Hello,

Our research group studies how fuel sloshes in car tanks, and our partner laboratories want to repeat our tests. We need a six-axis Stewart motion platform with a cage for the tank. We expect to build ten a year and aim for €45,000 each, without the control cabinet, which we supply.

The usual specimen is a 45-litre plastic tank, filled with water, about 790 by 480 by 260 mm. It must hang as it does under a car: on its own two straps, pressed up against the three bosses on its top. The straps are 300 mm apart, and the M8 holes in each are 297 mm apart. Other fixtures bolt down with M12 screws on a 100 mm grid. The rated load is 300 kg, with its centre up to 400 mm above the mounting face.

From mid-height, one motion at a time, we need ±180 mm of heave, ±300 mm of surge and sway, ±20° of roll and pitch, and ±30° of yaw. Heave must reach 0.4 m/s over the middle half of its travel. We measure acceleration on the tank, so nothing may knock when the motion reverses.

If the power fails, the full load must stay where it is, in any position. A power cut close to an end of travel must not break anything.

The machine stands indoors on concrete that may be drilled, in a bay 2.7 m square. Parked, the mounting face may be 1.6 m high at most, so that our hoist can load it. With the filled tank the machine may weigh 1,100 kg. Everything arrives by a goods lift that takes crates up to 1.5 m long. There is a 400 V three-phase supply rated for 9 kW, and no hydraulic supply or compressed air. All leads should leave along the floor. Tanks do leak, so expect water from above. Greasing should not be needed more often than every 400 hours.

Regards

# The design

## What 300 kg at the end of a tilt asks of one leg

Plate, brackets and upper joints add about 160 kg to the load. Level and parked, the legs stand at 31° from vertical, and each bears 460 × 9.81 / (6 × 0.857) = 0.88 kN. Tilted and shifted, one leg takes far more: an estimated 2.56 kN at the worst pose with the load's centre 500 mm up, still to be tested. I size for that, which leaves some reserve over the 400 mm asked.

The hardest case I size for is a leg that reaches its end stop with neither drive nor brake. It then moves an estimated 1,150 kg at 150 mm/s, which is 13 J. The weight adds 2,560 N × 22 mm = 56 J. A buffer of 1.36 kN/mm takes these 70 J in 10 mm, at 14 kN. Everything from plate to floor must carry that.

## Leg length against parked height

The lower joints lie 860 mm out in pairs 200 mm apart, the upper ones 548 mm out and 118 mm apart, turned by 60°. A parked leg is 1,233 mm between pins and reaches 637 mm sideways. The limit switches allow lengths from 1,228 to 1,613 mm, so heave is √(1613² − 637²) − √(1228² − 637²) = 432 mm.

| Choice | Taken | Alternative, and why it loses |
|---|---|---|
| Stroke | 385 mm | 300 mm gives only ±169 mm of heave |
| Motor | in line with the screw | beside it, with a belt: a shorter leg, but the plate already parks at 1.45 m, so the belt buys nothing |
| Screw lead | 8 mm | 10 mm gives 2.26 kN, under the 2.56 kN needed; 5 mm needs 4,350 rpm, past the motor's rated 3,000 |
| Joints | two crossed axes on taper rollers | common spherical bearings tilt about 15°; these joints turn up to 67° |
| Floor frame | bolted tubes and pedestals | one 25 mm plate weighs 630 kg and does not fit the lift |
| Housings | milled from block | castings need two patterns for 60 of each a year, against the price aim |

## Thrust, speed and holding

| | Needed | Given |
|---|---|---|
| Steady thrust | 2.56 kN | 2π × 4 N m × 0.9 / 8 mm = 2.83 kN |
| Motor speed at 0.4 m/s heave | 2,720 rpm | 3,000 rpm |
| Holding without power | 2.56 kN | 8 N m brake: 2π × 8 / 8 mm = 6.28 kN |
| Coupling torque | 9.6 N m at the drive's limit | 18 N m |

The 1.5 kW motor is rated at 4.8 N m. I count 4, because it runs inside a cover. Leg load goes round it through that cover, whose weakest section is about 2,550 mm² at the plug window: 5.5 MPa at 14 kN. The motor plate above and the foot below bend more, with an estimated 130 MPa, still to be tested.

A pair of 7204 angular-contact bearings holds the 25 × 8 ball screw. The nut drives an aluminium piston on two guide bands, and a Ø40 chromed rod leaves through a bush, seal and wiper. The rod has no key; the two forks hold it against the screw's torque.

## Joints that do not knock

Each joint has a swivel and a pin across it. The swivel shaft runs in two back-to-back taper bearings, 30208 below and 30206 above, preloaded by a locknut. Two 30204 bearings sit in the shaft's head, and a picked shim at each removes their play when the pin is drawn up.

The pin overhangs the bearings. At the upper shaft's Ø30 shoulder, 14,000 N × 75 mm / 2,651 mm³ = 396 MPa, hence toughened 42CrMo4, which yields at about 650 MPa in this size. The lower shaft, at Ø40, sees 165 MPa.

The upper swivels tilt by 25°, so the sole plates bolt to welded wedges under the top plate. Dowels locate every housing and sole plate, so a joint returns to its measured place.

## Ends of travel

Over the last 100 mm the drives let the speed fall from 500 to 150 mm/s. Hall switches open at the limits, and 12 mm of overtravel lies between them and the buffers. The buffers press on the retainer and the front cap, so most of a strike bypasses the balls of the screw and of its bearings; they only have to stop the rotor.

## A frame that goes up in a lift

Three pedestals, three side beams and three braces bolt together with four M12 screws and two dowels at each joint. The tubes are 80 × 100 × 4 mm. The longest crated item is a service prop, 1.37 m without its foot; a leg is 1.29 m without its upper joint. Twelve M16 anchors hold the frame down.

## Materials and processes at ten machines a year

| Pieces | Material | Process and what it asks |
|---|---|---|
| Frame plates, beams, wedges | S235 | laser or saw, then weld; seats are machined after welding |
| Housings, sole plates | C45 | mill; both bearing seats bored in one chucking |
| Shafts, pins | 42CrMo4 | turn, mill the shafts' heads, grind |
| Forks, neck, motor cover with its plate and foot, caps, gland, retainer, sleeves, pin rings | C45 | turn, then mill or drill where needed |
| Rod | C45 tube | turn, drill, grind, chrome |
| Leg tube | 6063-T6 | saw cylinder profile, hone, tap |
| Top plate | 6061-T6 | mill; 49 kg, against 141 kg in steel |
| Piston | 6061-T6 | turn |
| Screw's tip support | acetal | turn |
| Cage | stainless 304 | saw 25 mm square tube, weld; stands wet |
| Cage clamps | 42CrMo4 | mill, toughen, zinc-plate |
| Service props | S235 | saw 50 mm square tube, weld on end caps and stud, paint |

Motors, screws, bearings, seals, buffers and switches are bought.

## Water, cables and grease

The motors are IP65. Water that enters by the neck's slots drains through the motor plate and cover foot. Each leg's power, encoder and switch leads hang in one slack loom to the floor. Three conduits carry them over the rear beam to floor connectors. No cable rises to the plate.

With a leg on its lower buffer, the ball nut's nipple stands behind the lower breather. Unscrew that and a needle nozzle reaches it, so the leg stays closed.

## Holding the tank

The straps bolt to four hangers and pull the tank up, so that its bosses squeeze three rubber pads by 2 mm. Six clamps hold the cage to the plate.

## Assembly

1. Weld, bolt up, level and anchor the frame.
2. Build the joints. Set the lower ones in pairs on their sole plates and bolt these to the frame.
3. Build each leg from the neck upwards. Then add motor, cover and lower fork; a driver through the neck's slot clamps the upper coupling hub.
4. Pin the upper joints to the rods and the legs to the lower joints, and prop them. Screw the upper sole plates to their housings, then bolt on the plate with its wedges.
5. Wire up, measure the joint centres, run empty, then clamp on the cage.

A motor comes out downwards once its leg is off the lower joint, the upper coupling hub is loosened and the cover is removed. Five legs can't hold the plate still, so before a leg comes off, the load must be lifted away, the plate propped from the floor and the leg's cylinder slung from the plate: with the motor out, no brake keeps it from running down its rod. Three loose props come in the crates for this. They are taken away before the machine runs, so they are not drawn.

Each prop is a 1,350 mm steel tube, 50 × 50 × 3 mm, with an M12 stud on top and a levelling foot on an M20 spindle below. With the plate parked, the studs screw from beneath into its grid holes at (−100, −300), (300, 100) and (−200, 200) mm from the centre, the second figure counting towards the rear beam. The feet then take up the last 80 mm to the floor. There the props stand inside the ring of legs, and the plate's centre lies at least 140 mm inside their triangle. Plate, upper joints, cage and all six legs weigh less than 400 kg, or 3.9 kN. One tube alone would buckle at π² × 210,000 × 208,000 / (2 × 1,430)² = 53 kN.

The props fit only the parked plate. A motor can also die higher up, and for that case the design misses a safe way down: how to lower the plate with one leg dead, and what holds it meanwhile, has to be worked out. The model has nothing for it yet.

## Check against the brief

| Target | Verdict |
|---|---|
| 300 kg, centre at 400 mm | to be tested: 10% thrust margin on an estimated load |
| Heave ±180 mm | met: ±216 |
| Surge and sway ±300 mm | met: ±363 in the worse direction |
| Roll and pitch ±20° | met: at 22° the longest leg is 1,603 mm |
| Yaw ±30° | met: ±39° |
| 0.4 m/s over the middle half | met: a leg needs 363 mm/s at most, and where this range dips into the slow zones they still allow over 470 |
| No knock | to be tested; all joint bearings are preloaded or shimmed |
| Holds without power | to be tested: brake has 2.4 times the estimated load |
| Power cut near an end | to be tested: 14 kN on the buffer, and how soon the brake closes |
| Bay 2.7 m square | met: 2.36 × 2.42 m with connectors |
| Face at 1.6 m | met: 1,452 mm |
| 1,100 kg | met by estimate: 855 kg, with room to come out a tenth heavier |
| Crates 1.5 m | met: 1.37 m |
| 400 V, 9 kW | to be tested: heave takes about 1.8 kW, but six motors at full output give 9 kW before losses, so the controller must cap what they draw together |
| Tank's straps, M12 grid | met: straps 300 mm apart, their holes 297 mm, grid 100 mm; grid holes are left out near edges and other screws |
| Floor leads, water | leads met; drainage to be tested |
| Greasing at 400 h | planned at 500 h, to be tested |
| €45,000 | not costed: parts and labour have to be priced before release; stock cylinder profile, laser-cut frame and catalogue drives serve it |

Weak spots I accept, except the last, which stays open:

- The motor has 2 mm of spare length in its bay, so its data sheet must be checked before ordering.
- The rod can twist by 76°, which shifts a leg by 8 × 76 / 360 = 1.7 mm; the controller must correct this.
- Greasing means creeping the legs onto their buffers.
- A leg that arrives at 500 mm/s with neither drive nor brake would squeeze the buffer by about 18 mm, past the 17 mm where it fills the tube. The drive's slow zones guard against that; in a power cut only the brake can, and whether it closes in time is to be tested. If it doesn't, the leg strikes with over 24 kN instead of the 14 I size for, and the slow zones must begin earlier or the buffers become longer.

design.py (build123d, millimetres) builds the pieces and their assembly, and ends with product, the parts list, where each made piece names the folder of its shop programs. Its other words: bodies: what moves as one, the first standing still; joins: how the copies of a body hold; joints: a tree, each at 0 in the pose drawn; stops: copies that meet at the end of a range; loops: pins that close a linkage; couples: gears, screws, belts and cables; cables: drawn only; order: each copy with the way it comes from, and how far; show: about six seconds of the product at work; stands: false if it is held, hung or bolted down; mounted: what a wall, door or bench holds; carries: the load of its use; yearly: how many are made in a year; spec: the ratings, loads, sizes and flows of such a product; drives: what moves each axis; tools: tool points with their payload. Part 1 of 3:

FILE: design.py
"""Six-axis Stewart motion platform with in-line electric legs, carrying a fuel tank in its test cage."""
from collections import defaultdict
from math import cos, hypot, radians, sin, tan
from types import SimpleNamespace as Sizes

from build123d import *


# ---------------------------------------------------------------- geometry of the machine
CORNERS = (0, 120, 240)  # pedestals; side beams and wedges lie 60 degrees on
# With the rated load's centre 500 over the plate, a leg moves 400 kg in heave and 1150 kg at the worst pose, where it bears 2560 N or holds back 1510.
# Each drive watches its own absolute encoder, and over the last 100 before a limit lets the speed fall from 500 to 150 mm/s (1.2 m/s2).
# From there it stops in 7.5 with all six legs running, after 10 ms of delay: short of the buffer.
# With neither drive nor brake, 13 J and the weight's work over overtravel and squeeze make 70 J: the lower buffer gives 10 of its 32, at 14 kN
# (the upper 10 of its 44, at 9 kN). Should a leg pass its switch at the full 500 mm/s, drive and buffer together stop it with 10.5 of squeeze.
LIMITS, OVERTRAVEL = (-5, 380), 12  # from the parked length to where the limit switches open, and on to the buffers
STROKE = (LIMITS[0] - OVERTRAVEL, LIMITS[1] + OVERTRAVEL)
LEAD = 8
PAYLOAD = 300

# ISO 4762 and ISO 273, by thread: pitch, tap drill, clearance hole, head, key, counterbore
METRIC = {
    4: Sizes(pitch=0.7, core=3.3, clear=4.5, head=7, key=3, bore=8),
    5: Sizes(pitch=0.8, core=4.2, clear=5.5, head=8.5, key=4, bore=9.5),
    6: Sizes(pitch=1, core=5, clear=6.6, head=10, key=5, bore=11),
    8: Sizes(pitch=1.25, core=6.8, clear=9, head=13, key=6, bore=15),
    10: Sizes(pitch=1.5, core=8.5, clear=11, head=16, key=8, bore=18),
    12: Sizes(pitch=1.75, core=10.2, clear=13.5, head=18, key=10, bore=20),
}
NUTS = {6: (10, 5.2), 12: (18, 10.8), 16: (24, 14.8)}  # ISO 4032: across flats, height
WASHERS = {6: (6.4, 12, 1.6), 12: (13, 24, 2.5), 16: (17, 30, 3), 20: (21, 37, 3)}  # ISO 7089
FLANGE_BOLT = Sizes(d=8, length=16, across=13, head=8.1, flange=18, edge=1.2)  # DIN 6921
LOCK_WASHERS = {6: (6.1, 11.8, 1.6), 12: (12.2, 21.1, 2.5)}  # DIN 127 B
DOWEL_D, DOWEL_L = 8, 24
EDGE = 0.6  # lead-in on turned edges
CHAMFER, CORNER_R = 0.5, 1  # on the edges and corners of plates and blocks that a hand meets
PILOT = 0.05  # play of a centring spigot
M6, G6, N7 = 0.025, -0.02, -0.02  # from their sizes: journals of pressed cones; pins and journals that slide in by hand; seats of pressed cups
FINE, RELIEF_W, RELIEF_DEEP = 1.5, 3, 1.2  # fine threads and their run-out grooves
PORT_D, PORT_PITCH = 10, 1  # grease plugs and breathers
SHIM_T = 1  # picked at assembly so that each cap nips its bearings

# ---------------------------------------------------------------- floor frame
BEAM_W, BEAM_H, BEAM_WALL, BEAM_R = 80, 100, 4, 8
BEAM_OUT, BEAM_JOINT = 722, 583  # from the centre; from the beam's middle to the bolted face
BRACE_OUT, BRACE_JOINT = 548, 328
FLANGE_W, FLANGE_H, FLANGE_T = 166, 116, 16
FLANGE_PITCH = (124, 70)
BEAM_Z = FLANGE_H / 2
BRACE_MEETS = (BEAM_OUT - BEAM_W / 2 - BRACE_OUT * cos(radians(60))) / sin(radians(60))
PLATE_T, WALL_T, RIB_T = 12, 10, 16
FOOT_W, FOOT_IN, FOOT_OUT, FOOT_LEDGE, FOOT_OPENING = 476, 850, 1226, 8, (440, 170, 30)
ANCHORS = [(side * x, -y) for side in (-1, 1) for x, y in ((195, 1197), (205, 880))]
ANCHOR_HOLE, ANCHOR_L = 18, 55
PAD_W, PAD_IN, PAD_OUT, PAD_PLATE, GROUND, WALL_H = 480, 911, 1168, 22, 0.5, 89
PAD_T = PAD_PLATE - GROUND
PAD_TOP = PLATE_T + WALL_H + PAD_T
WEB_OUT, WEB_OUT_W, WEB_IN, WEB_IN_W = 1150, 465, 925, 496
ARM_END, ARM_IN, ARM_OUT, CHEEK_L = 662, 664, 784, 203  # the pedestal's arms, along and across the beam
RIB_X, RIB_FOOT, RIB_HEAD, RIB_TOE = 97, 70, 18, 25
EYE_W, EYE_HOLE, EYE_AT, EYE_CUT = 64, 32, (32, 46), 14
EARTH_X, EARTH_STUD, EARTH_FLANGE, LUG_T, LUG_SLEEVE = -110, (6, 16), (7.5, 1), 1, (6.7, 13, 13.5)  # behind the rear beam

# ---------------------------------------------------------------- two-axis joints
# Taper roller bearings to ISO 355: bore, outside, width in all, cone width, cup width, bore of the cup's abutment (it clears the cage)
B30208 = Sizes(name="30208", d=40, od=80, t=19.75, b=18, c=16, abutment=71, grams=(139, 281))
B30206 = Sizes(name="30206", d=30, od=62, t=17.25, b=16, c=14, abutment=55, grams=(68, 162))
B30204 = Sizes(name="30204", d=20, od=47, t=15.25, b=14, c=12, abutment=41, grams=(40, 80))
RACE_ANGLE, RACE_PLAY = 14, 0.04
FACE, CAP_SPIGOT, CAP_NOSE, CAP_WALL = 72, 6, 56, 4.5  # from the joint's centre along the swivel
LOWER = Sizes(
    name="Lower", x=100, out=860, z=212, tilt=0,
    length=210, width=135, below=68, above=68, bevel=17, bearing=B30208,
    seal=(50, 72, 8), nut=(58, 11), cap_d=130, cap_t=10, dome_d=105, dome_h=33, cap_bore=74,
    cap_screw=5, cap_circle=117, cap_sunk=True,
    sole_w=426, sole_plate=PAD_PLATE, sole_t=PAD_T, sole_screw=12, sole_screw_l=40, rows=(-190, 0, 190), row_at=0, row_pitch=79, dowel_y=40,
    foot_screw=10, foot_screw_l=25, foot_pitch=(104, 150))
UPPER = Sizes(
    name="Upper", x=59, out=548, z=1268, tilt=25,
    length=126, width=98, below=53, above=49, bevel=15, bearing=B30206,
    seal=(40, 62, 7), nut=(45, 10), cap_d=96, cap_t=6, dome_d=79, dome_h=20, cap_bore=57.5,
    cap_screw=4, cap_circle=87.5, cap_sunk=False,
    sole_w=296, sole_plate=16, sole_t=15, sole_screw=8, sole_screw_l=25, rows=(-130, 130), row_at=5, row_pitch=31, dowel_y=20,
    foot_screw=8, foot_screw_l=20, foot_pitch=(76, 72))
for joint in (LOWER, UPPER):
    joint.tail = FACE + joint.length
    joint.middle = FACE + joint.length / 2
    joint.cups = (FACE + CAP_SPIGOT + joint.bearing.c, joint.tail - CAP_SPIGOT - joint.bearing.c)  # their backs
    joint.cones = (joint.cups[0] - joint.bearing.t, joint.cups[1] + joint.bearing.t)
    joint.shaft_end = joint.cones[1] + joint.nut[1] + 3
    joint.foot_holes = [(a * joint.foot_pitch[0] / 2, b * joint.foot_pitch[1] / 2) for a in (-1, 1) for b in (-1, 1)]
    joint.foot_dowels = [(a * joint.foot_pitch[0] / 2, 0) for a in (-1, 1)]
    joint.round_dowels, joint.slotted_dowels = ([(side * (joint.x + a * joint.foot_pitch[0] / 2), 0) for side in (-1, 1)] for a in (-1, 1))
    joint.sole_holes = [(x, joint.row_at + k * joint.row_pitch) for x in joint.rows for k in (-1, 0, 1)]
    joint.sole_dowels = [(x, joint.dowel_y) for x in (joint.rows[0], joint.rows[-1])]
CAP_SCREW_L, CAP_TAP, FOOT_TAP, DOWEL_DEEP = 16, 14, 19, 15
DOWEL_SLOT = Sizes(length=10, width=DOWEL_D + PILOT, deep=13)  # for each housing's outer dowel, in line with the inner one
GREASE_GROOVE, GREASE_HOLE = (12, 1.5), 6
HEAD_W, HEAD_H, HEAD_TIP, HEAD_ROOT, HEAD_CUT, HEAD_BLANK, HEAD_RUN_OUT = 44, 60, 33, 50, 15, 75, 1
CLIP_T, CLIP_GROOVE, CLIP_SLOT, CUP_GAP = 1.75, 49.5, 1.85, 5  # two inverted circlips hold the pin's cups apart, with 2.5 for each cage
CLIP_AT = CUP_GAP / 2 - CLIP_T
PIN_D, PIN_HEAD, PIN_END, PIN_NUT, PIN_CENTRE = 20, (30, 5), 50, (35, 9), (4, 3.5)
# A 30204 is up to 0.2 wider than its size. Each has a DIN 988 shim, picked from 1.0 to 1.5 so that the stack is 0.02 to 0.12 under the fork's measured gap
PIN_SHIM, RING_RECESS = (PIN_D, 28, 1.3), (28.8, 0.7)  # bore, outside, thickness as drawn; across, deep
RING_D, RING_PLAY = 46.4, 0.04
PIN_SHIM_AT = CUP_GAP / 2 + B30204.t
RING_SEAT = PIN_SHIM_AT + PIN_SHIM[2]
RING_AT = RING_SEAT - RING_RECESS[1]
FELT_SEAT, FELT_D, FELT_Z = 42, 47.5, (19.3, 21.3)
FORK_X, FORK_Y, FORK_D, FORK_TIP, FORK_CUT = 56, 70, 84, 28, 12
FORK_GAP, FORK_DEEP, FORK_R, FORK_LEAD = 46, 66, 12, 1
SEAM_Z, SEAM_L, SEAM_W, SEAM_DEEP = 46, 42, 1, 0.4  # the T on each cheek
FORK_CONE, FORK_SHOULDER, FORK_NECK, STEM_D = 62, 80, 52, 40
SET_SCREW_L, SET_MOUTH = 12, (9, 5)

# ---------------------------------------------------------------- leg: heights run from the lower pin
MOUNT_Z, MOUNT_X, MOUNT_Y, MOUNT_D, MOUNT_PITCH, MOUNT_PILOT = 113, 80, 66, 100, (68, 50), (30, 4)
COVER_D, COVER_Z, COVER_TOP, COVER_LID, COVER_SPIGOT = 156, 123, 322, 8, 6
COVER_BORE, COVER_ROOM, COVER_RIM, COVER_CIRCLE, COVER_TAP = 132, 144, 26, 140, 16
LID_D, FOOT_POCKET = 152, (74, 8)  # the motor plate lies inside the cover's top, the foot under its rim; the pocket takes the encoder's cap
COVER_PILOT = COVER_BORE - 0.15
WINDOW_W, WINDOW_Z, WINDOW_R = 46, (146, 286), 10
# 100 mm servo motor face: 95 spigot, four holes on 115, 19 keyed shaft. With its brake the motor is 183 long, in a bay of 185
MOTOR_Z = COVER_TOP - COVER_LID
MOTOR_W, MOTOR_CORNER, MOTOR_L, MOTOR_FLANGE, MOTOR_SPIGOT, MOTOR_CIRCLE, ENCODER_CAP = 100, 130, 183, 12, (95, 3), 115, (70, 20)
MOTOR_SHAFT, MOTOR_KEY, ROTOR, MOTOR_SCREW = (19, 45), (6, 36), (44, 90), 8
POWER = Sizes(z=236, socket=28, nut=36, nut_end=94, d=30, out=102, bend=20, tail=192, boot=(18, 36), cable=8)
ENCODER = Sizes(z=165, socket=20, nut=26, nut_end=91, d=20, out=92, bend=11, tail=126, boot=(14, 30), cable=6)
SOCKET_AT, SOCKET_END = 54, 64  # the cover's rim passes over the sockets
DRAIN_D, DRAIN_ANGLES, DRAIN_CIRCLE = 5, (150, 210), 122  # on the low side of a left and a right leg
COUPLING_D, COUPLING_Z, COUPLING_L, COUPLING_HUB = 44, 320, 58, 18
HUB_SCREW = Sizes(size=5, length=16, out=15, seat=4, slit=1.5)  # across each hub's slit: so far from the axis, its head so far from the slit
PLATE_HOLE, NECK_SINK, NECK_CIRCLE, NECK_CBORE, NECK_TAP = 46, 3, 62, 9.5, 14
NECK_ANGLES = (0, 45, 135, 180, 225, 315)  # clear of the slots
COLLAR_D, COLLAR_TOP = 96, 331
NECK_D, NECK_BORE, NECK_TOP, NECK_LIP = 76, 48, 390, (41, 6)
NECK_Z = COLLAR_TOP - NECK_SINK
NECK_SLOT_W, NECK_SLOT_Z = 14, (334, 380)
NECK_SLOT_TURN = -23  # each slot opens in the middle of its side, and runs aslant, in line with the coupling's screw
THRUST = Sizes(d=20, od=47, b=14, ball=7.5, shim_bore=37)  # 7204
THRUST_TOP = NECK_TOP + 2 * THRUST.b
TUBE_W, TUBE_CORNER, TUBE_BORE, TUBE_PITCH, TUBE_Z, TUBE_TOP, TUBE_TAP = 84, 110, 70, 64, 423, 1020, 22
SLOT_Y, SLOT_MOUTH, SLOT_W, SLOT_LIP, SLOT_DEEP = 17, 5, 6.4, 1.2, 5.5
FLUTE_Y, FLUTE_W, FLUTE_DEEP = 28, 3, 1.2
TUBE_PILOT = TUBE_BORE - PILOT
# Between the limits the piston covers neither breather. The lower one also closes the grease port: with the leg on its buffer, the ball nut's nipple stands behind it.
BREATHER_Z, SWITCH_L, SWITCH_SCREW = (470, 994), 28, (3, 5, 23)
RETAINER_TOP, RETAINER_BORE, RETAINER_CIRCLE = 433, 27, 57
SCREW_SEAL, SCREW_SEAL_TOP = (25, 40, 7), 430.5  # shuts the tube off from the thrust bearings
# Ball screw 25 x 8, plain and ground under the seal, with a nut whose flange is counterbored
SCREW_D, SCREW_LAND, SCREW_TOP, SCREW_END, SCREW_TIP, SCREW_NUT = 25, 436, 972, (17, 361, 379), (15, 12, 16), (32, 9)
SCREW_KEY = (5, 14, 3)  # DIN 6885: square, long, sunk
LOWER_BUFFER, UPPER_BUFFER = Sizes(od=56, bore=34, high=32), Sizes(od=62, bore=44, high=44)  # 1.36 and 0.95 kN/mm; they fill the tube at 17 and 18 of squeeze
NUT_Z = RETAINER_TOP + LOWER_BUFFER.high - STROKE[0]
NUT_D, NUT_L, NUT_FLANGE, NUT_FLAT, NUT_CIRCLE = 40, 62, (63, 11), 50, 51
NUT_ANGLES, NUT_SCREW, NUT_SUNK, NUT_TAP = (45, 90, 135, 225, 270, 315), 5, 5.5, 13
GREASE_WAY, NIPPLE_TAP = 2.5, 6  # behind a flush nipple
PISTON_Z = NUT_Z + NUT_FLANGE[1]
PISTON_D, PISTON_L, BAND_SEAT, BAND_D, MAGNET_SEAT, MAGNET_D = 69, 80, 67, 69.9, 62, 68
PISTON_TOP = PISTON_Z + PISTON_L
BAND_W, MAGNET_W, BAND_LAND, GLUE_LINE = 15, 34, 4, 0.05
BANDS_Z, MAGNET_Z = (PISTON_Z + BAND_LAND, PISTON_TOP - BAND_LAND - BAND_W), PISTON_Z + 2 * BAND_LAND + BAND_W
# The switches sense the band's radial field, of one sign only. It is 7 mT or more over the band's middle and 3 mT at 16 each way, so a switch
# stays open for 32: through the overtravel and all that the buffer can give. Parked, the field at the lower switch has the other sign.
SWITCH_REACH = MAGNET_W // 2 - 1
SWITCH_Z = [MAGNET_Z + (MAGNET_W - SWITCH_L) // 2 + at + way * SWITCH_REACH for at, way in zip(LIMITS, (-1, 1))]
ROD_D, ROD_PLAY, ROD_BORE, ROD_THREAD, ROD_SCREWED, ROD_PILOT = 40, 0.05, 30, 38, 22, 6
ROD_SEAT = PISTON_TOP - ROD_PILOT
ROD_Z = ROD_SEAT - ROD_SCREWED
ROD_VENT_D, ROD_VENT_Z = 4, PISTON_TOP + 11  # lets the hollow rod breathe into the tube
SET_Z = ROD_SEAT - 8
STUD_D, STUD_Z, STUD_L, STUD_PILOT, STUD_NECK = 33, 120, 42, 4, (28, 18)  # the upper fork's stud
FORK_SHIM = (STUD_D, ROD_D, 1.2)  # peeled to between 0.5 and 2, 12 degrees a layer, so that the ball nut's nipple faces the ports when the fork is tight
ROD_LOCK, ROD_LOCK_AT, SPANNER_HOLE = (5, 6), 12, 6  # set screw on the stud's neck; opposite it, the hole for a pin spanner
SUPPORT_D, SUPPORT_VENT = 29.7, (3, 22.5)
CAP_Z = PISTON_TOP + STROKE[1] + UPPER_BUFFER.high
CAP_TOP, BUSH_OD, BUSH_L = 1042, 44, 30
GLAND_D, GLAND_SINK, GLAND_TOP, GLAND_CIRCLE, GLAND_NIPPLE_Z = 70, 1.5, 1060, 59, 1051
ROD_SEAL, SEAL_GROOVE, SEAL_LIP = (50, 7), 8, 0.6
WIPER, WIPER_MOUTH = (48, 5, 6.5), (44, 2)  # diameter, then heights
PLUG_AT, PLUG_L = (-104, 34, 132), 54  # in-line plugs of the limit switches

# ---------------------------------------------------------------- platform
TOP_Z, TOP_T, TOP_OUT, TOP_CUT, TOP_GRID = 1430, 22, 571, 336, 100  # hole grid
TOP_FACE = TOP_Z + TOP_T
TAG_HOLES, TAG_HOLE = (-62, 30), (3, 8)
WEDGE_PLATE, WEDGE_IN, WEDGE_OUT, WEDGE_FACE, WEDGE_WEB, WEDGE_CHEEK, WEDGE_LAND = 16, 369, 549, 518, 12, 25, 3
WEDGE_T = WEDGE_PLATE - GROUND
WEDGE_HOLES = [(x, -y) for y in (380, 535) for x in (-102, -34, 34, 102)]
WEDGE_DOWELS = [(x, WEDGE_HOLES[-1][1]) for x in UPPER.rows]

# ---------------------------------------------------------------- test cage and specimen, in the cage's own frame
CAGE_TURN, CAGE_AT = 28, (18, 28)
BAR, BAR_WALL, BAR_R, BAR_CAP = 25, 2, 2, 3
CAGE_W, CAGE_L, CAGE_H, SKID_W = 325, 700, 455, 680
RAIL_X, RAIL_Y = (CAGE_W - BAR) / 2, (CAGE_L - BAR) / 2
SKID_HOLES, SKID_HOLE = (196, 279), 10
HANGER_Y, HANGER_Z, HANGER_END, PRESS_Z = (-132, 165), 330, 8, 371
POST_FOOT, TANK_PAD, PAD_SQUEEZE = (40, 4), (40, 12), 2  # across, thick
SIDE_POSTS, PRESS_POST = [(-RAIL_X - BAR, y) for y in (-22, 66)], (RAIL_X, -16)
CLAMP_W, CLAMP_T, CLAMP_HEEL, CLAMP_BACK, CLAMP_NOSE, CLAMP_R = 30, 13, 12, 42, 60, 5
CLAMPS = [(-362, -132, 0), (-378, 202, 0), (362, -280, 180), (356, 255, 180), (34, -372, 90), (41, 372, 270)]
TANK_Z, TANK_SEAM, TANK_SHOULDER, TANK_TOP, TANK_R, TANK_WALL = 135, 237, 295, 333, 30, 5
WAIST = (HANGER_Y[0] + 16, HANGER_Y[1] - 16)
TANK_PLAN = [(-515, -188, 48), (-200, -188, 45), (-200, WAIST[0], 14), (-122, WAIST[0], 10), (-122, -280, 42), (12, -280, 42),
             (12, WAIST[0], 30), (272, WAIST[0], 45), (272, WAIST[1], 45), (-200, WAIST[1], 14), (-200, 200, 34), (-515, 200, 48)]
TANK_UPPER = [(-511, -150, 48), (-270, -150, 60), (-200, -110, 20), (266, -110, 45), (266, 143, 45), (-200, 143, 20), (-270, 194, 60), (-511, 194, 48)]
PUMP_AT, PUMP_D, SPUD_AT, SPUD_D, VENT_AT, LINE_AT = (30, 30), 170, (12, -210, 220), 34, (-476, 150), (235, -70)
TANK_LUG, PUMP_RIBS = [(255, 258), (291, 258), (291, 288), (278, 304), (255, 304)], 18
STRAP_W, STRAP_T, STRAP_TAB, STRAP_END, STRAP_LAP, STRAP_RIB = 32, 2, 31, 5, 30, (8, 5, 1.5)  # each end is doubled, round the corner and so far down
STRAP_BEAD = (22, 10, 4)  # the tank's beads beside each strap: from its middle, width, height
BOSS_TOP = PRESS_Z - TANK_PAD[1] + PAD_SQUEEZE
BUNDLE_D, CONDUIT_D, LOOM_D, LEAD_D, EARTH_D, SOCKET_BOX = 46, 25, 15, 3, 5, (44, 100, 44)

UP, DOWN = (Align.CENTER, Align.CENTER, Align.MIN), (Align.CENTER, Align.CENTER, Align.MAX)
FLIP = Rot(180, 0, 0)


# ================================================================ features
def ring_of(circle, count, start=0):
    """Places on a bolt circle."""
    return polar(circle, [start + 360 * k / count for k in range(count)])


def polar(circle, angles):
    return [(circle / 2 * cos(radians(a)), circle / 2 * sin(radians(a))) for a in angles]


def corners_of(width, length):
    return [(a * width / 2, b * length / 2) for a, b in ((-1, -1), (1, -1), (1, 1), (-1, 1))]


def on_top(points, z):
    """Places on a face that looks up."""
    return [Pos(x, y, z) for x, y in points]


def on_bottom(points, z):
    return [Pos(x, y, z) * Rot(180, 0, 0) for x, y in points]


def facing(point, way):
    return Plane(origin=point, z_dir=way).location


def drilled(places, d, depth):
    with Locations(*places):
        Cylinder(d / 2, depth, align=DOWN, mode=Mode.SUBTRACT)


def tapped(places, size, depth, through=False):
    """A thread at its major diameter; a blind one is drilled three pitches deeper."""
    drilled(places, size, depth)
    if not through:
        drilled(places, METRIC[size].core, depth + 3 * METRIC[size].pitch)


def counterbored(places, size, depth, sunk):
    drilled(places, METRIC[size].clear, depth)
    drilled(places, METRIC[size].bore, sunk)


def chamfered(section):
    """Points (diameter, z) of a turned section; a third number on a point breaks that corner."""
    points = []
    for k, (d, z, *cut) in enumerate(section):
        if not cut:
            points.append((d, z))
            continue
        for other in (section[k - 1], section[(k + 1) % len(section)]):
            share = cut[0] / hypot((other[0] - d) / 2, other[1] - z)
            points.append((d + (other[0] - d) * share, z + (other[1] - z) * share))
    return points


def half_section(section):
    return Plane.XZ * Face(Wire.make_polygon([(d / 2, z) for d, z in chamfered(section)]))


def outline(points, plane=Plane.XY, inset=0):
    """A face through points (x, y); a third number rounds that corner."""
    face = Face(Wire.make_polygon([p[:2] for p in points]))
    for x, y, *radius in points:
        if radius and radius[0]:
            face = face.fillet_2d(radius[0], [face.vertices().sort_by_distance((x, y, 0))[0]])
    if inset:
        face = Face(face.outer_wire().offset_2d(-inset))
    return plane * (face if face.normal_at().Z > 0 else -face)


def plate(points, thickness, holes=()):
    """A flat piece on z = 0, with holes (x, y, diameter)."""
    with BuildPart() as piece:
        extrude(outline(points), thickness)
        for x, y, d in holes:
            drilled([Pos(x, y, thickness)], d, thickness)
    return piece.part


def rounded(points):
    return [(x, y, CORNER_R) for x, y in points]


def break_edges(piece):
    """Chamfers all edges of a prism's two end faces."""
    rims = piece.edges().group_by(Axis.Z)
    chamfer(rims[0] + rims[-1], CHAMFER)


def turned(section):
    with BuildPart() as piece:
        revolve(half_section(section), Axis.Z)
    return piece.part


def bush(outside, bore, z0, z1, edge=0.3):
    return turned([(bore, z0, edge), (outside, z0, edge), (outside, z1, edge), (bore, z1, edge)])


def box_tube(width, height, wall, radius, length):
    """A hollow section along x, from 0."""
    with BuildPart() as tube:
        with BuildSketch(Plane.YZ):
            RectangleRounded(width, height, radius)
            if radius > wall:
                RectangleRounded(width - 2 * wall, height - 2 * wall, radius - wall, mode=Mode.SUBTRACT)
            else:
                Rectangle(width - 2 * wall, height - 2 * wall, mode=Mode.SUBTRACT)
        extrude(amount=length)
    return tube.part


# ================================================================ floor frame
def from_beam(along, out):
    """A point given along and across the right-hand side beam, in the front pedestal's frame."""
    return (out * sin(radians(60)) - along * cos(radians(60)), -out * cos(radians(60)) - along * sin(radians(60)))


def on_beam_line(x, along=None, out=None):
    """The point at x on a line across or along the right-hand side beam."""
    if out is None:
        return from_beam(along, (x + along * cos(radians(60))) / sin(radians(60)))
    return from_beam((out * sin(radians(60)) - x) / cos(radians(60)), out)


FOOT_HALF = [(FOOT_W / 2, -FOOT_OUT), on_beam_line(FOOT_W / 2, out=ARM_OUT + FOOT_LEDGE), from_beam(ARM_END, ARM_OUT + FOOT_LEDGE),
             on_beam_line(FOOT_W / 2, along=ARM_END), (FOOT_W / 2, -FOOT_IN)]
FOOT_OUTLINE = rounded(FOOT_HALF + [(-x, y) for x, y in reversed(FOOT_HALF)])
FOOT_WINDOW = [(x, y - (WEB_IN + WEB_OUT) / 2, FOOT_OPENING[2]) for x, y in corners_of(*FOOT_OPENING[:2])]
GUSSET_OUTLINE = [on_beam_line(PAD_W / 2, out=ARM_OUT), from_beam(ARM_END, ARM_OUT), on_beam_line(PAD_W / 2, along=ARM_END)]
RIB_OUTLINE = [(0, 0), (RIB_FOOT, 0), (RIB_FOOT, RIB_TOE), (RIB_HEAD, WALL_H), (0, WALL_H)]
EYE_OUTLINE = [(0, 0), (EYE_W, 0), (EYE_W, WALL_H - EYE_CUT), (EYE_W - EYE_CUT, WALL_H), (0, WALL_H)]
FLANGE_BOLTS = corners_of(*FLANGE_PITCH)
FLANGE_DOWELS = [(side * FLANGE_PITCH[0] / 2, 0) for side in (-1, 1)]
PAD_OUTLINE = rounded(corners_of(PAD_W, PAD_OUT - PAD_IN))
PAD_Y = -(PAD_IN + PAD_OUT) / 2
PAD_SHIFT = -LOWER.out - LOWER.middle - PAD_Y
PAD_HOLES = [(x, PAD_SHIFT + y) for x, y in LOWER.sole_holes]
PAD_DOWELS = [(x, PAD_SHIFT + y) for x, y in LOWER.sole_dowels]
BEAM_L, BRACE_L = 2 * (BEAM_JOINT - FLANGE_T), 2 * (BRACE_JOINT - FLANGE_T)
STUB_L, BRACE_STUB_L, BRACE_MITRE = ARM_END - BEAM_JOINT - FLANGE_T, BRACE_MEETS - BRACE_JOINT - FLANGE_T, 30


def make_foot_plate():
    """The opening lets the torch into the box."""
    with BuildPart() as foot:
        extrude(outline(FOOT_OUTLINE), PLATE_T)
        extrude(outline(FOOT_WINDOW), PLATE_T, mode=Mode.SUBTRACT)
        break_edges(foot)
        drilled(on_top(ANCHORS, PLATE_T), ANCHOR_HOLE, PLATE_T)
    return foot.part


def web_outline(width):
    return rounded(corners_of(width, WALL_H))


def pedestal_web(width):
    with BuildPart() as web:
        extrude(outline(web_outline(width)), WALL_T)
        break_edges(web)
    return web.part


def make_outer_web():
    return pedestal_web(WEB_OUT_W)


def make_inner_web():
    return pedestal_web(WEB_IN_W)


def make_cheek_plate():
    return plate(corners_of(CHEEK_L, WALL_H), WALL_T)


def make_end_plate():
    return plate(corners_of(ARM_OUT - ARM_IN, WALL_H), WALL_T)


def make_gusset():
    return plate(GUSSET_OUTLINE, WALL_T)


def make_rib():
    return plate(RIB_OUTLINE, RIB_T)


def make_lifting_eye():
    return plate(EYE_OUTLINE, RIB_T, [(*EYE_AT, EYE_HOLE)])


def make_flange():
    holes = [(x, y, METRIC[12].clear) for x, y in FLANGE_BOLTS] + [(x, y, DOWEL_D) for x, y in FLANGE_DOWELS]
    return plate(corners_of(FLANGE_W, FLANGE_H), FLANGE_T, holes)


def make_pad():
    with BuildPart() as pad:
        extrude(outline(PAD_OUTLINE), PAD_T)
        break_edges(pad)
        tapped(on_top(PAD_HOLES, PAD_T), LOWER.sole_screw, PAD_T, through=True)
        drilled(on_top(PAD_DOWELS, PAD_T), DOWEL_D, PAD_T)
    return pad.part


def make_side_beam():
    return box_tube(BEAM_W, BEAM_H, BEAM_WALL, BEAM_R, BEAM_L)


def make_brace():
    return box_tube(BEAM_W, BEAM_H, BEAM_WALL, BEAM_R, BRACE_L)


def make_pedestal_stub():
    return box_tube(BEAM_W, BEAM_H, BEAM_WALL, BEAM_R, STUB_L)


def make_brace_stub():
    with BuildPart() as stub:
        add(box_tube(BEAM_W, BEAM_H, BEAM_WALL, BEAM_R, BRACE_STUB_L + BEAM_W))
        split(bisect_by=Plane(origin=(BRACE_STUB_L, 0, 0), z_dir=(-1, tan(radians(BRACE_MITRE)), 0)))
    return stub.part


# ================================================================ joints: z runs along the swivel from the joint's centre, y away from the sole
def housing_outline(j):
    half = j.width / 2
    side = [(half - CHAMFER, -j.below), (half, CHAMFER - j.below), (half, j.above - j.bevel), (half - j.bevel, j.above)]
    return side + [(-x, y) for x, y in reversed(side)]


def housing_bore(j):
    od = j.bearing.od
    return [(od + 2, FACE), (od, FACE + 1), (od, j.tail - 1), (od + 2, j.tail)]


def housing(j):
    with BuildPart() as block:
        extrude(outline(housing_outline(j), Plane.XY.offset(FACE)), j.length)
        break_edges(block)
        revolve(half_section([(0, FACE), *housing_bore(j), (0, j.tail)]), Axis.Z, mode=Mode.SUBTRACT)
        holes = ring_of(j.cap_circle, 4, 45)
        tapped(on_bottom(holes, FACE) + on_top(holes, j.tail), j.cap_screw, CAP_TAP)
        tapped([facing((x, -j.below, j.middle + z), (0, -1, 0)) for x, z in j.foot_holes], j.foot_screw, FOOT_TAP)
        drilled([facing((x, -j.below, j.middle + z), (0, -1, 0)) for x, z in j.foot_dowels], DOWEL_D, DOWEL_DEEP)
        drilled([facing((0, j.above, j.middle), (0, 1, 0))], PORT_D, j.above)
    return block.part


def under_housings(j, points):
    return [(side * j.x + x, y) for side in (-1, 1) for x, y in points]


def sole_outline(j):
    return rounded(corners_of(j.sole_w, j.length))


def sole_plate(j):
    """A reamed hole locates each housing, and a slot clocks it, so that the distance between its two dowels is free."""
    with BuildPart() as sole:
        extrude(outline(sole_outline(j)), j.sole_t)
        with BuildSketch(Plane.XY.offset(j.sole_t)):
            with Locations(*j.slotted_dowels):
                SlotOverall(DOWEL_SLOT.length, DOWEL_SLOT.width)
        extrude(amount=-DOWEL_SLOT.deep, mode=Mode.SUBTRACT)
        break_edges(sole)
        drilled(on_top(j.sole_holes, j.sole_t), METRIC[j.sole_screw].clear, j.sole_t)
        drilled(on_top(j.sole_dowels + j.round_dowels, j.sole_t), DOWEL_D, j.sole_t)
        counterbored(on_bottom(under_housings(j, j.foot_holes), 0), j.foot_screw, j.sole_t, j.foot_screw + 1)
    return sole.part


def shaft_section(j):
    """The front cone is pressed up to its shoulder; the rear one slides, so that the locknut can set the preload."""
    d, tight, sliding, (front, back) = j.bearing.d, j.bearing.d + M6, j.bearing.d + G6, j.cones
    seat, groove, root = j.bearing.b + 2, back - 2, d - 2 * RELIEF_DEEP
    return [(0, -HEAD_TIP), (HEAD_BLANK, -HEAD_TIP), (HEAD_BLANK, HEAD_ROOT), (j.seal[0], HEAD_ROOT), (j.seal[0], front - 3), (j.seal[0] - 2, front),
            (tight, front), (tight, front + seat), (d - 1, front + seat + 2), (d - 1, back - seat - 2), (sliding, back - seat), (sliding, groove),
            (root, groove), (root, groove + RELIEF_W), (d, groove + RELIEF_W), (d, j.shaft_end, 1.2), (0, j.shaft_end)]


HEAD_OUTLINE = [(-HEAD_H / 2, HEAD_ROOT), (-HEAD_H / 2, HEAD_CUT - HEAD_TIP), (HEAD_CUT - HEAD_H / 2, -HEAD_TIP),
                (HEAD_H / 2 - HEAD_CUT, -HEAD_TIP), (HEAD_H / 2, HEAD_CUT - HEAD_TIP), (HEAD_H / 2, HEAD_ROOT)]
HEAD_SEAT = B30204.od + N7
HEAD_BORE = [(HEAD_SEAT + 2 * EDGE, -HEAD_W / 2), (HEAD_SEAT, EDGE - HEAD_W / 2), (HEAD_SEAT, -CLIP_AT - CLIP_SLOT),
             (CLIP_GROOVE, -CLIP_AT - CLIP_SLOT), (CLIP_GROOVE, -CLIP_AT), (HEAD_SEAT, -CLIP_AT)]


def swivel_shaft(j):
    """The pin crosses the flat head along x."""
    with BuildPart() as shaft:
        revolve(half_section(shaft_section(j)), Axis.Z)
        split(bisect_by=Plane.XY.offset(HEAD_ROOT))
        with BuildPart() as head:
            extrude(outline(HEAD_OUTLINE, Plane.YZ), HEAD_W / 2, both=True)
            rims = head.edges().group_by(Axis.X)
            chamfer((rims[0] + rims[-1]).filter_by_position(Axis.Z, -HEAD_TIP - 1, HEAD_ROOT - 1), CHAMFER)
        with Locations((-HEAD_W, 0, HEAD_ROOT), (HEAD_W, 0, HEAD_ROOT)):  # the flats run out just past the shoulder
            Box(HEAD_W, HEAD_BLANK, HEAD_RUN_OUT, align=UP, mode=Mode.SUBTRACT)
        bore = [(0, -HEAD_W / 2), *HEAD_BORE, *[(d, -z) for d, z in reversed(HEAD_BORE)], (0, HEAD_W / 2)]
        revolve(Rot(0, 90, 0) * half_section(bore), Axis.X, mode=Mode.SUBTRACT)
        drilled(on_bottom([(0, 0)], -HEAD_TIP), 6, HEAD_TIP)  # M6 for the grease nipple
    return shaft.part


def sleeve_section(j):
    od, z0, z1, (wide, deep) = j.bearing.od - 0.1, j.cups[0], j.cups[1] - SHIM_T, GREASE_GROOVE
    return [(j.bearing.abutment, z0), (od, z0, EDGE), (od, j.middle - wide / 2), (od - 2 * deep, j.middle - wide / 2),
            (od - 2 * deep, j.middle + wide / 2), (od, j.middle + wide / 2), (od, z1, EDGE), (j.bearing.abutment, z1)]


def sleeve(j):
    """Spaces the two cups, and lets the grease through"""
    with BuildPart() as tube:
        revolve(half_section(sleeve_section(j)), Axis.Z)
        drilled([facing((0, j.bearing.od / 2, j.middle), (0, 1, 0))], GREASE_HOLE, j.bearing.od)
    return tube.part


def through_cap_section(j):
    spigot, seat, inner = j.bearing.od - PILOT, CAP_NOSE + j.seal[2] + 0.5, FACE + CAP_SPIGOT
    return [(j.seal[1], CAP_NOSE, EDGE), (j.dome_d, CAP_NOSE, 1), (j.dome_d, FACE - j.cap_t), (j.cap_d, FACE - j.cap_t, EDGE), (j.cap_d, FACE, EDGE),
            (spigot, FACE), (spigot, inner, EDGE), (j.cap_bore, inner), (j.cap_bore, seat + CAP_WALL), (j.seal[0] + 2, seat + CAP_WALL),
            (j.seal[0] + 2, seat), (j.seal[1], seat)]


def blind_cap_section(j):
    spigot, end, inner = j.bearing.od - PILOT, j.tail + j.dome_h, j.tail - CAP_SPIGOT
    return [(j.cap_bore, inner), (spigot, inner, EDGE), (spigot, j.tail), (j.cap_d, j.tail, EDGE), (j.cap_d, j.tail + j.cap_t, EDGE),
            (j.dome_d, j.tail + j.cap_t), (j.dome_d, end, 1.5), (0, end), (0, end - 6), (j.cap_bore, end - 6)]


def cap(j, section, places):
    with BuildPart() as lid:
        revolve(half_section(section), Axis.Z)
        drilled(places, METRIC[j.cap_screw].clear, j.cap_t)
        if j.cap_sunk:
            drilled(places, METRIC[j.cap_screw].bore, j.cap_screw + 0.5)
    return lid.part


def through_cap(j):
    return cap(j, through_cap_section(j), on_bottom(ring_of(j.cap_circle, 4, 45), FACE - j.cap_t))


def blind_cap(j):
    return cap(j, blind_cap_section(j), on_top(ring_of(j.cap_circle, 4, 45), j.tail + j.cap_t))


def make_lower_housing():
    return housing(LOWER)


def make_upper_housing():
    return housing(UPPER)


def make_lower_sole_plate():
    return sole_plate(LOWER)


def make_upper_sole_plate():
    return sole_plate(UPPER)


def make_lower_shaft():
    return swivel_shaft(LOWER)


def make_upper_shaft():
    return swivel_shaft(UPPER)


def make_lower_sleeve():
    return sleeve(LOWER)


def make_upper_sleeve():
    return sleeve(UPPER)


def make_lower_through_cap():
    return through_cap(LOWER)


def make_upper_through_cap():
    return through_cap(UPPER)


def make_lower_blind_cap():
    return blind_cap(LOWER)


def make_upper_blind_cap():
    return blind_cap(UPPER)


PIN_RELIEF, PIN_SHANK, RING_FACE = FORK_Y / 2 - 1, PIN_D + G6, FORK_GAP / 2 - RING_PLAY
PIN_SECTION = [(0, -FORK_Y / 2 - PIN_HEAD[1]), (PIN_HEAD[0], -FORK_Y / 2 - PIN_HEAD[1], 1), (PIN_HEAD[0], -FORK_Y / 2), (PIN_SHANK, -FORK_Y / 2),
               (PIN_SHANK, PIN_RELIEF), (PIN_D - 2 * RELIEF_DEEP, PIN_RELIEF), (PIN_D - 2 * RELIEF_DEEP, PIN_RELIEF + RELIEF_W),
               (PIN_D, PIN_RELIEF + RELIEF_W), (PIN_D, PIN_END, 1.2), (PIN_CENTRE[0], PIN_END), (0, PIN_END - PIN_CENTRE[1])]
RING_SECTION = [(PIN_D + 0.1, RING_SEAT), (RING_RECESS[0], RING_SEAT), (RING_RECESS[0], RING_AT), (RING_D, RING_AT, 0.3),
                (RING_D, FELT_Z[0]), (FELT_SEAT, FELT_Z[0]), (FELT_SEAT, FELT_Z[1]), (RING_D, FELT_Z[1]), (RING_D, RING_FACE, EDGE), (PIN_D + 0.1, RING_FACE, EDGE)]


def make_pin():
    """Slides in by hand. Its nut draws the cheeks onto the shimmed stack until the joint drags with 0.4 N m; a set screw in each cheek then takes up its play."""
    with BuildPart() as pin:
        revolve(half_section(PIN_SECTION), Axis.Z)
        under_head = pin.edges().filter_by(GeomType.CIRCLE).filter_by_position(Axis.Z, -FORK_Y / 2, -FORK_Y / 2)
        fillet(under_head.sort_by(SortBy.RADIUS)[0], EDGE)
    return pin.part


def make_pin_ring():
    """Carries the nut's pull from the cheek to the shim in its recess. Its felt seals the rollers, and keeps ring, shim and cone in the head until the pin is in"""
    return turned(RING_SECTION)


# ================================================================ leg
FORK_BODY = [(0, -FORK_TIP), (FORK_D, -FORK_TIP), (FORK_D, FORK_CONE), (FORK_NECK, FORK_SHOULDER), (STEM_D, FORK_SHOULDER)]
LOWER_FORK_SECTION = FORK_BODY + [(STEM_D, MOUNT_Z), (MOUNT_D, MOUNT_Z), (MOUNT_D, COVER_Z), (MOUNT_PILOT[0] - PILOT, COVER_Z),
                                  (MOUNT_PILOT[0] - PILOT, COVER_Z + MOUNT_PILOT[1], EDGE), (0, COVER_Z + MOUNT_PILOT[1])]
UPPER_FORK_SECTION = FORK_BODY + [(STEM_D, STUD_Z, 0.3), (STUD_D - PILOT, STUD_Z), (STUD_D - PILOT, STUD_Z + STUD_PILOT), (STUD_NECK[0], STUD_Z + STUD_PILOT),
                                  (STUD_NECK[0], STUD_Z + STUD_NECK[1]), (STUD_D, STUD_Z + STUD_NECK[1]), (STUD_D, STUD_Z + STUD_L, 1.2), (0, STUD_Z + STUD_L)]
FORK_SLOT = [(-FORK_GAP / 2, -FORK_TIP), (FORK_GAP / 2, -FORK_TIP), (FORK_GAP / 2, FORK_DEEP, FORK_R), (-FORK_GAP / 2, FORK_DEEP, FORK_R)]
FORK_MOUTH = [(-FORK_GAP / 2 - FORK_LEAD, -FORK_TIP), (FORK_GAP / 2 + FORK_LEAD, -FORK_TIP), (FORK_GAP / 2, FORK_LEAD - FORK_TIP), (-FORK_GAP / 2, FORK_LEAD - FORK_TIP)]
FORK_SIDE = [(-FORK_X / 2, FORK_SHOULDER), (-FORK_X / 2, FORK_CUT - FORK_TIP), (FORK_CUT - FORK_X / 2, -FORK_TIP),
             (FORK_X / 2 - FORK_CUT, -FORK_TIP), (FORK_X / 2, FORK_CUT - FORK_TIP), (FORK_X / 2, FORK_SHOULDER)]
LOWER.set_way, UPPER.set_way = Vector(-1, 0, 0), Vector(-1, 0, -1).normalized()  # the pin's set screws face away from the housing
LOWER.set_deep, UPPER.set_deep = FORK_X / 2, (FORK_X - FORK_CUT) / 2 / cos(radians(45))
CHEEKS = [side * (FORK_GAP + FORK_Y) / 4 for side in (-1, 1)]
MOUNT_HOLES = corners_of(*MOUNT_PITCH)
TUBE_HOLES = corners_of(TUBE_PITCH, TUBE_PITCH)
COVER_HOLES = ring_of(COVER_CIRCLE, 6, 30)
NECK_HOLES = polar(NECK_CIRCLE, NECK_ANGLES)
MOTOR_HOLES = ring_of(MOTOR_CIRCLE, 4, 45)
RETAINER_HOLES = ring_of(RETAINER_CIRCLE, 4)
GLAND_HOLES = ring_of(GLAND_CIRCLE, 4, 45)
NUT_HOLES = polar(NUT_CIRCLE, NUT_ANGLES)
DRAIN_HOLES = polar(DRAIN_CIRCLE, DRAIN_ANGLES)
NUT_NIPPLE, GLAND_NIPPLE = facing((NUT_FLAT / 2, 0, NUT_Z + NUT_FLANGE[1] / 2), (1, 0, 0)), facing((GLAND_D / 2, 0, GLAND_NIPPLE_Z), (1, 0, 0))


def set_screw_mouths(j):
    return [facing(j.set_way * j.set_deep + Vector(0, y, 0), j.set_way) for y in CHEEKS]


def fork(j, section):
    """The pin crosses along y; z runs toward the stem."""
    with BuildPart() as piece:
        revolve(half_section(section), Axis.Z)
        with BuildPart(mode=Mode.INTERSECT):
            extrude(outline(FORK_SIDE, Plane.XZ), FORK_Y / 2, both=True)
            with Locations((0, 0, FORK_SHOULDER)):
                Box(MOUNT_X, MOUNT_Y, STUD_Z, align=UP)
        extrude(outline(FORK_SLOT, Plane.YZ), FORK_D, both=True, mode=Mode.SUBTRACT)
        extrude(outline(FORK_MOUTH, Plane.YZ), FORK_D, both=True, mode=Mode.SUBTRACT)
        drilled([facing((0, FORK_Y / 2, 0), (0, 1, 0))], PIN_D, FORK_Y)
        with BuildSketch(Plane.XZ.offset(FORK_Y / 2), Plane.XZ.offset(-FORK_Y / 2)):
            Rectangle(SEAM_W, SEAM_Z, align=(Align.CENTER, Align.MIN))
            with Locations((0, SEAM_Z)):
                SlotCenterToCenter(SEAM_L, SEAM_W)
        extrude(amount=SEAM_DEEP, both=True, mode=Mode.SUBTRACT)
        for side in (-1, 1):
            with Locations(facing((0, side * FORK_Y / 2, 0), (0, side, 0))):
                Cone(PIN_D / 2, PIN_D / 2 + EDGE, EDGE, align=DOWN, mode=Mode.SUBTRACT)
        tapped(set_screw_mouths(j), 6, j.set_deep, through=True)
    return piece.part


def make_lower_fork():
    with BuildPart() as piece:
        add(fork(LOWER, LOWER_FORK_SECTION))
        drilled(on_top(MOUNT_HOLES, COVER_Z), METRIC[6].clear, COVER_Z - MOUNT_Z)
    return piece.part


def make_upper_fork():
    with BuildPart() as piece:
        add(fork(UPPER, UPPER_FORK_SECTION))
        wide, deep = SET_MOUTH
        with Locations(*set_screw_mouths(UPPER)):
            add(turned([(0, 0), (wide, 0), (wide, -deep), (0, -deep - 0.3 * wide)]), mode=Mode.SUBTRACT)
    return piece.part


SLEEVE_Z, SLEEVE_TOP = COVER_Z + COVER_LID, COVER_TOP - COVER_LID
FOOT_TOP = SLEEVE_Z + COVER_SPIGOT
FOOT_FLOOR = FOOT_TOP - FOOT_POCKET[1]

FOOT_SECTION = [(MOUNT_PILOT[0], COVER_Z, EDGE), (LID_D, COVER_Z, EDGE), (LID_D, SLEEVE_Z, EDGE), (COVER_PILOT, SLEEVE_Z), (COVER_PILOT, FOOT_TOP, EDGE),
                (FOOT_POCKET[0], FOOT_TOP, EDGE), (FOOT_POCKET[0], FOOT_FLOOR), (MOUNT_PILOT[0], FOOT_FLOOR)]
COVER_SECTION = [(COVER_BORE, SLEEVE_Z, EDGE), (COVER_D, SLEEVE_Z), (COVER_D, COVER_TOP, EDGE), (LID_D, COVER_TOP, EDGE), (LID_D, SLEEVE_TOP),
                 (COVER_BORE, SLEEVE_TOP, EDGE), (COVER_BORE, SLEEVE_TOP - COVER_RIM), (COVER_ROOM, SLEEVE_TOP - COVER_RIM),
                 (COVER_ROOM, SLEEVE_Z + COVER_RIM), (COVER_BORE, SLEEVE_Z + COVER_RIM)]
WINDOW = [(x, z, WINDOW_R) for x, z in ((-WINDOW_W / 2, WINDOW_Z[0]), (WINDOW_W / 2, WINDOW_Z[0]), (WINDOW_W / 2, WINDOW_Z[1]), (-WINDOW_W / 2, WINDOW_Z[1]))]
REGISTER_Z = MOTOR_Z + MOTOR_SPIGOT[1] + 0.5
LID_PILOT = LID_D - 0.15
DRAIN_CHANNELS = list(zip(polar(MOTOR_SPIGOT[0] - 2 * DRAIN_D, DRAIN_ANGLES), polar(DRAIN_CIRCLE, DRAIN_ANGLES)))
MOTOR_PLATE_SECTION = [(MOTOR_SPIGOT[0], MOTOR_Z, EDGE), (LID_PILOT, MOTOR_Z, EDGE), (LID_PILOT, COVER_TOP, 0.3),
                       (COLLAR_D, COVER_TOP), (COLLAR_D, COLLAR_TOP, 1), (NECK_D, COLLAR_TOP, EDGE), (NECK_D, NECK_Z),
                       (PLATE_HOLE, NECK_Z), (PLATE_HOLE, REGISTER_Z), (MOTOR_SPIGOT[0], REGISTER_Z)]
NECK_SECTION = [(NECK_BORE, NECK_Z, EDGE), (NECK_D - PILOT, NECK_Z, EDGE), (NECK_D - PILOT, NECK_TOP), (TUBE_CORNER, NECK_TOP), (TUBE_CORNER, TUBE_Z), (THRUST.od, TUBE_Z, EDGE),
                (THRUST.od, NECK_TOP), (NECK_LIP[0], NECK_TOP), (NECK_LIP[0], NECK_TOP - NECK_LIP[1]), (NECK_BORE, NECK_TOP - NECK_LIP[1])]
SPINDLE = Rot(0, 0, NECK_SLOT_TURN)  # motor shaft, coupling and ball screw stand as they are clamped
HUB_SCREWS = [facing((-HUB_SCREW.out, HUB_SCREW.seat, COUPLING_Z + z), (0, 1, 0)) for z in (COUPLING_HUB / 2, COUPLING_L - COUPLING_HUB / 2)]
NECK_SLOTS = [Plane(SPINDLE * Plane(origin=(-side * HUB_SCREW.out, 0, sum(NECK_SLOT_Z) / 2), x_dir=(0, 0, 1), z_dir=(0, side, 0)).location) for side in (1, -1)]
KEY_SEAT = Pos(SCREW_END[0] / 2 - SCREW_KEY[2], 0, sum(SCREW_END[1:]) / 2) * Rot(0, 90, 0)
RETAINER_Z = THRUST_TOP + SHIM_T
RETAINER_SECTION = [(NECK_LIP[0], RETAINER_Z), (THRUST.od - PILOT, RETAINER_Z, EDGE), (THRUST.od - PILOT, TUBE_Z), (TUBE_PILOT, TUBE_Z), (TUBE_PILOT, RETAINER_TOP, EDGE),
                    (RETAINER_BORE, RETAINER_TOP), (RETAINER_BORE, SCREW_SEAL_TOP), (SCREW_SEAL[1], SCREW_SEAL_TOP), (SCREW_SEAL[1], TUBE_Z), (NECK_LIP[0], TUBE_Z - 1.5)]
GROOVES = sorted([(z, BAND_W, BAND_SEAT) for z in BANDS_Z] + [(MAGNET_Z, MAGNET_W, MAGNET_SEAT)])
PISTON_SECTION = [(NUT_D, PISTON_Z, EDGE), (PISTON_D, PISTON_Z, 1),
                  *[p for z, w, d in GROOVES for p in ((PISTON_D, z), (d, z), (d, z + w), (PISTON_D, z + w))],
                  (PISTON_D, PISTON_TOP, 1), (ROD_D, PISTON_TOP, EDGE), (ROD_D, ROD_SEAT), (ROD_THREAD, ROD_SEAT), (ROD_THREAD, ROD_Z), (NUT_D, ROD_Z)]
FRONT_CAP_SECTION = [(BUSH_OD, CAP_Z, EDGE), (TUBE_PILOT, CAP_Z, 1), (TUBE_PILOT, TUBE_TOP), (TUBE_CORNER, TUBE_TOP), (TUBE_CORNER, CAP_TOP),
                     (GLAND_D, CAP_TOP, EDGE), (GLAND_D, CAP_TOP - GLAND_SINK), (BUSH_OD, CAP_TOP - GLAND_SINK, EDGE)]
GLAND_Z, GLAND_BORE, WIPER_TOP = CAP_TOP - GLAND_SINK, ROD_D + 0.4, GLAND_TOP - WIPER_MOUTH[1]
WIPER_Z = WIPER_TOP - WIPER[1]
GLAND_SECTION = [(ROD_SEAL[0], GLAND_Z, EDGE), (GLAND_D - PILOT, GLAND_Z, EDGE), (GLAND_D - PILOT, GLAND_TOP, 1), (WIPER_MOUTH[0], GLAND_TOP, EDGE),
                 (WIPER_MOUTH[0], WIPER_TOP), (WIPER[0], WIPER_TOP), (WIPER[0], WIPER_Z), (GLAND_BORE, WIPER_Z),
                 (GLAND_BORE, GLAND_Z + SEAL_GROOVE), (ROD_SEAL[0], GLAND_Z + SEAL_GROOVE)]
SUPPORT_SECTION = [(SCREW_TIP[0] + 0.05, SCREW_TOP), (SUPPORT_D, SCREW_TOP, 1), (SUPPORT_D, SCREW_TOP + SCREW_TIP[1], 1), (SCREW_TIP[0] + 0.05, SCREW_TOP + SCREW_TIP[1])]


def spin(point, angle):
    return Vector(point).rotate(Axis.Z, angle)


def leg_ends(corner, side):
    """Centres of a leg's lower and upper joints; side is 1 for the right leg of a pedestal, -1 for the left."""
    return spin((side * LOWER.x, -LOWER.out, LOWER.z), corner), spin((-side * UPPER.x, -UPPER.out, UPPER.z), corner + 60 * side)


LEG_L = (leg_ends(0, 1)[1] - leg_ends(0, 1)[0]).length
ROD_TOP = LEG_L - STUD_Z - FORK_SHIM[2]
ROD_TAP = STUD_L + 5
ROD_HOLES = [facing((side * ROD_D / 2, 0, ROD_TOP - ROD_LOCK_AT), (side, 0, 0)) for side in (-1, 1)]
ROD_SECTION = [(ROD_BORE, ROD_Z, EDGE), (ROD_THREAD, ROD_Z, 1), (ROD_THREAD, ROD_SEAT - RELIEF_W), (ROD_THREAD - 2 * RELIEF_DEEP, ROD_SEAT - RELIEF_W),
               (ROD_THREAD - 2 * RELIEF_DEEP, ROD_SEAT), (ROD_D - ROD_PLAY, ROD_SEAT), (ROD_D - ROD_PLAY, ROD_TOP, EDGE), (STUD_D, ROD_TOP),
               (STUD_D, ROD_TOP - ROD_TAP), (STUD_D - FINE, ROD_TOP - ROD_TAP), (STUD_D - FINE, ROD_TOP - ROD_TAP - 4), (ROD_BORE, ROD_TOP - ROD_TAP - 4)]


def make_cover_foot():
    with BuildPart() as foot:
        revolve(half_section(FOOT_SECTION), Axis.Z)
        tapped(on_bottom(MOUNT_HOLES, COVER_Z), 6, COVER_LID + COVER_SPIGOT, through=True)
        counterbored(on_bottom(COVER_HOLES, COVER_Z), 5, COVER_LID, 5.5)
        drilled(on_bottom(DRAIN_HOLES, COVER_Z), DRAIN_D, COVER_LID + COVER_SPIGOT)
    return foot.part


def make_motor_cover():
    """Carries the leg's load round the motor."""
    with BuildPart() as cover:
        revolve(half_section(COVER_SECTION), Axis.Z)
        extrude(outline(WINDOW, Plane.YZ), -COVER_D, mode=Mode.SUBTRACT)
        tapped(on_bottom(COVER_HOLES, SLEEVE_Z) + on_top(COVER_HOLES, SLEEVE_TOP), 5, COVER_TAP)
    return cover.part


def make_motor_plate():
    """Bears 130 MPa when the leg strikes its buffer with 14 kN. Two channels over the motor's flange drain what comes in by the neck's slots."""
    with BuildPart() as lid:
        revolve(half_section(MOTOR_PLATE_SECTION), Axis.Z)
        counterbored(on_top(COVER_HOLES, COVER_TOP), 5, COVER_LID, 5.5)
        counterbored(on_bottom(NECK_HOLES, MOTOR_Z), 6, NECK_Z - MOTOR_Z, NECK_CBORE)
        tapped(on_bottom(MOTOR_HOLES, MOTOR_Z), MOTOR_SCREW, COVER_LID, through=True)
        with BuildSketch(Plane.XY.offset(MOTOR_Z)):
            for start, end in DRAIN_CHANNELS:
                SlotCenterPoint((Vector(start) + Vector(end)) / 2, end, DRAIN_D)
        extrude(amount=REGISTER_Z - MOTOR_Z, mode=Mode.SUBTRACT)
    return lid.part


def make_neck():
    """Coupling lantern and rear cap in one; through either slot a straight driver reaches the coupling's upper screw."""
    with BuildPart() as neck:
        revolve(half_section(NECK_SECTION), Axis.Z)
        Box(TUBE_W, TUBE_W, TUBE_Z, align=UP, mode=Mode.INTERSECT)
        with BuildSketch(*NECK_SLOTS):
            SlotOverall(NECK_SLOT_Z[1] - NECK_SLOT_Z[0], NECK_SLOT_W)
        extrude(amount=NECK_D / 2, mode=Mode.SUBTRACT)
        drilled(on_top(TUBE_HOLES, TUBE_Z), METRIC[8].clear, TUBE_Z - NECK_TOP)
        tapped(on_top(RETAINER_HOLES, TUBE_Z), 5, CAP_TAP)
        tapped(on_bottom(NECK_HOLES, NECK_Z), 6, NECK_TAP)
    return neck.part


def make_bearing_retainer():
    """Clamps the outer rings, carries the screw's seal and centres the tube"""
    with BuildPart() as retainer:
        revolve(half_section(RETAINER_SECTION), Axis.Z)
        counterbored(on_top(RETAINER_HOLES, RETAINER_TOP), 5, RETAINER_TOP - TUBE_Z, 5.5)
    return retainer.part


def tube_outline():
    """The extruded section: two switch slots and two flutes in each face."""
    half, face = TUBE_W / 2, []
    corner = ((TUBE_CORNER / 2) ** 2 - half ** 2) ** 0.5
    slot = [(0, -SLOT_MOUTH / 2), (SLOT_LIP, -SLOT_MOUTH / 2), (SLOT_LIP, -SLOT_W / 2), (SLOT_DEEP, -SLOT_W / 2)]
    slot += [(deep, -y) for deep, y in reversed(slot)]
    flute = [(0, -FLUTE_W / 2), (FLUTE_DEEP, 0), (0, FLUTE_W / 2)]
    for at, shape in ((-corner, [(0, 0)]), (-FLUTE_Y, flute), (-SLOT_Y, slot), (SLOT_Y, slot), (FLUTE_Y, flute), (corner, [(0, 0)])):
        face += [(half - deep, at + y) for deep, y in shape]
    return [tuple(spin(point, turn))[:2] for turn in (0, 90, 180, 270) for point in face]


def make_tube():
    with BuildPart() as tube:
        extrude(outline(tube_outline(), Plane.XY.offset(TUBE_Z)), TUBE_TOP - TUBE_Z)
        drilled([Pos(0, 0, TUBE_TOP)], TUBE_BORE, TUBE_TOP)
        drilled(on_top(TUBE_HOLES, TUBE_TOP), METRIC[8].core, TUBE_TOP)
        tapped(on_bottom(TUBE_HOLES, TUBE_Z) + on_top(TUBE_HOLES, TUBE_TOP), 8, TUBE_TAP, through=True)
        drilled([facing((TUBE_W / 2, 0, z), (1, 0, 0)) for z in BREATHER_Z], PORT_D, TUBE_W / 2)
    return tube.part


def make_piston():
    """Joins ball nut and rod, and carries the guide bands and the magnet"""
    with BuildPart() as piston:
        revolve(half_section(PISTON_SECTION), Axis.Z)
        tapped(on_bottom(NUT_HOLES, PISTON_Z), NUT_SCREW, NUT_TAP)
        drilled([facing((0, PISTON_D / 2, SET_Z), (0, 1, 0))], 6, PISTON_D / 2)
    return piston.part
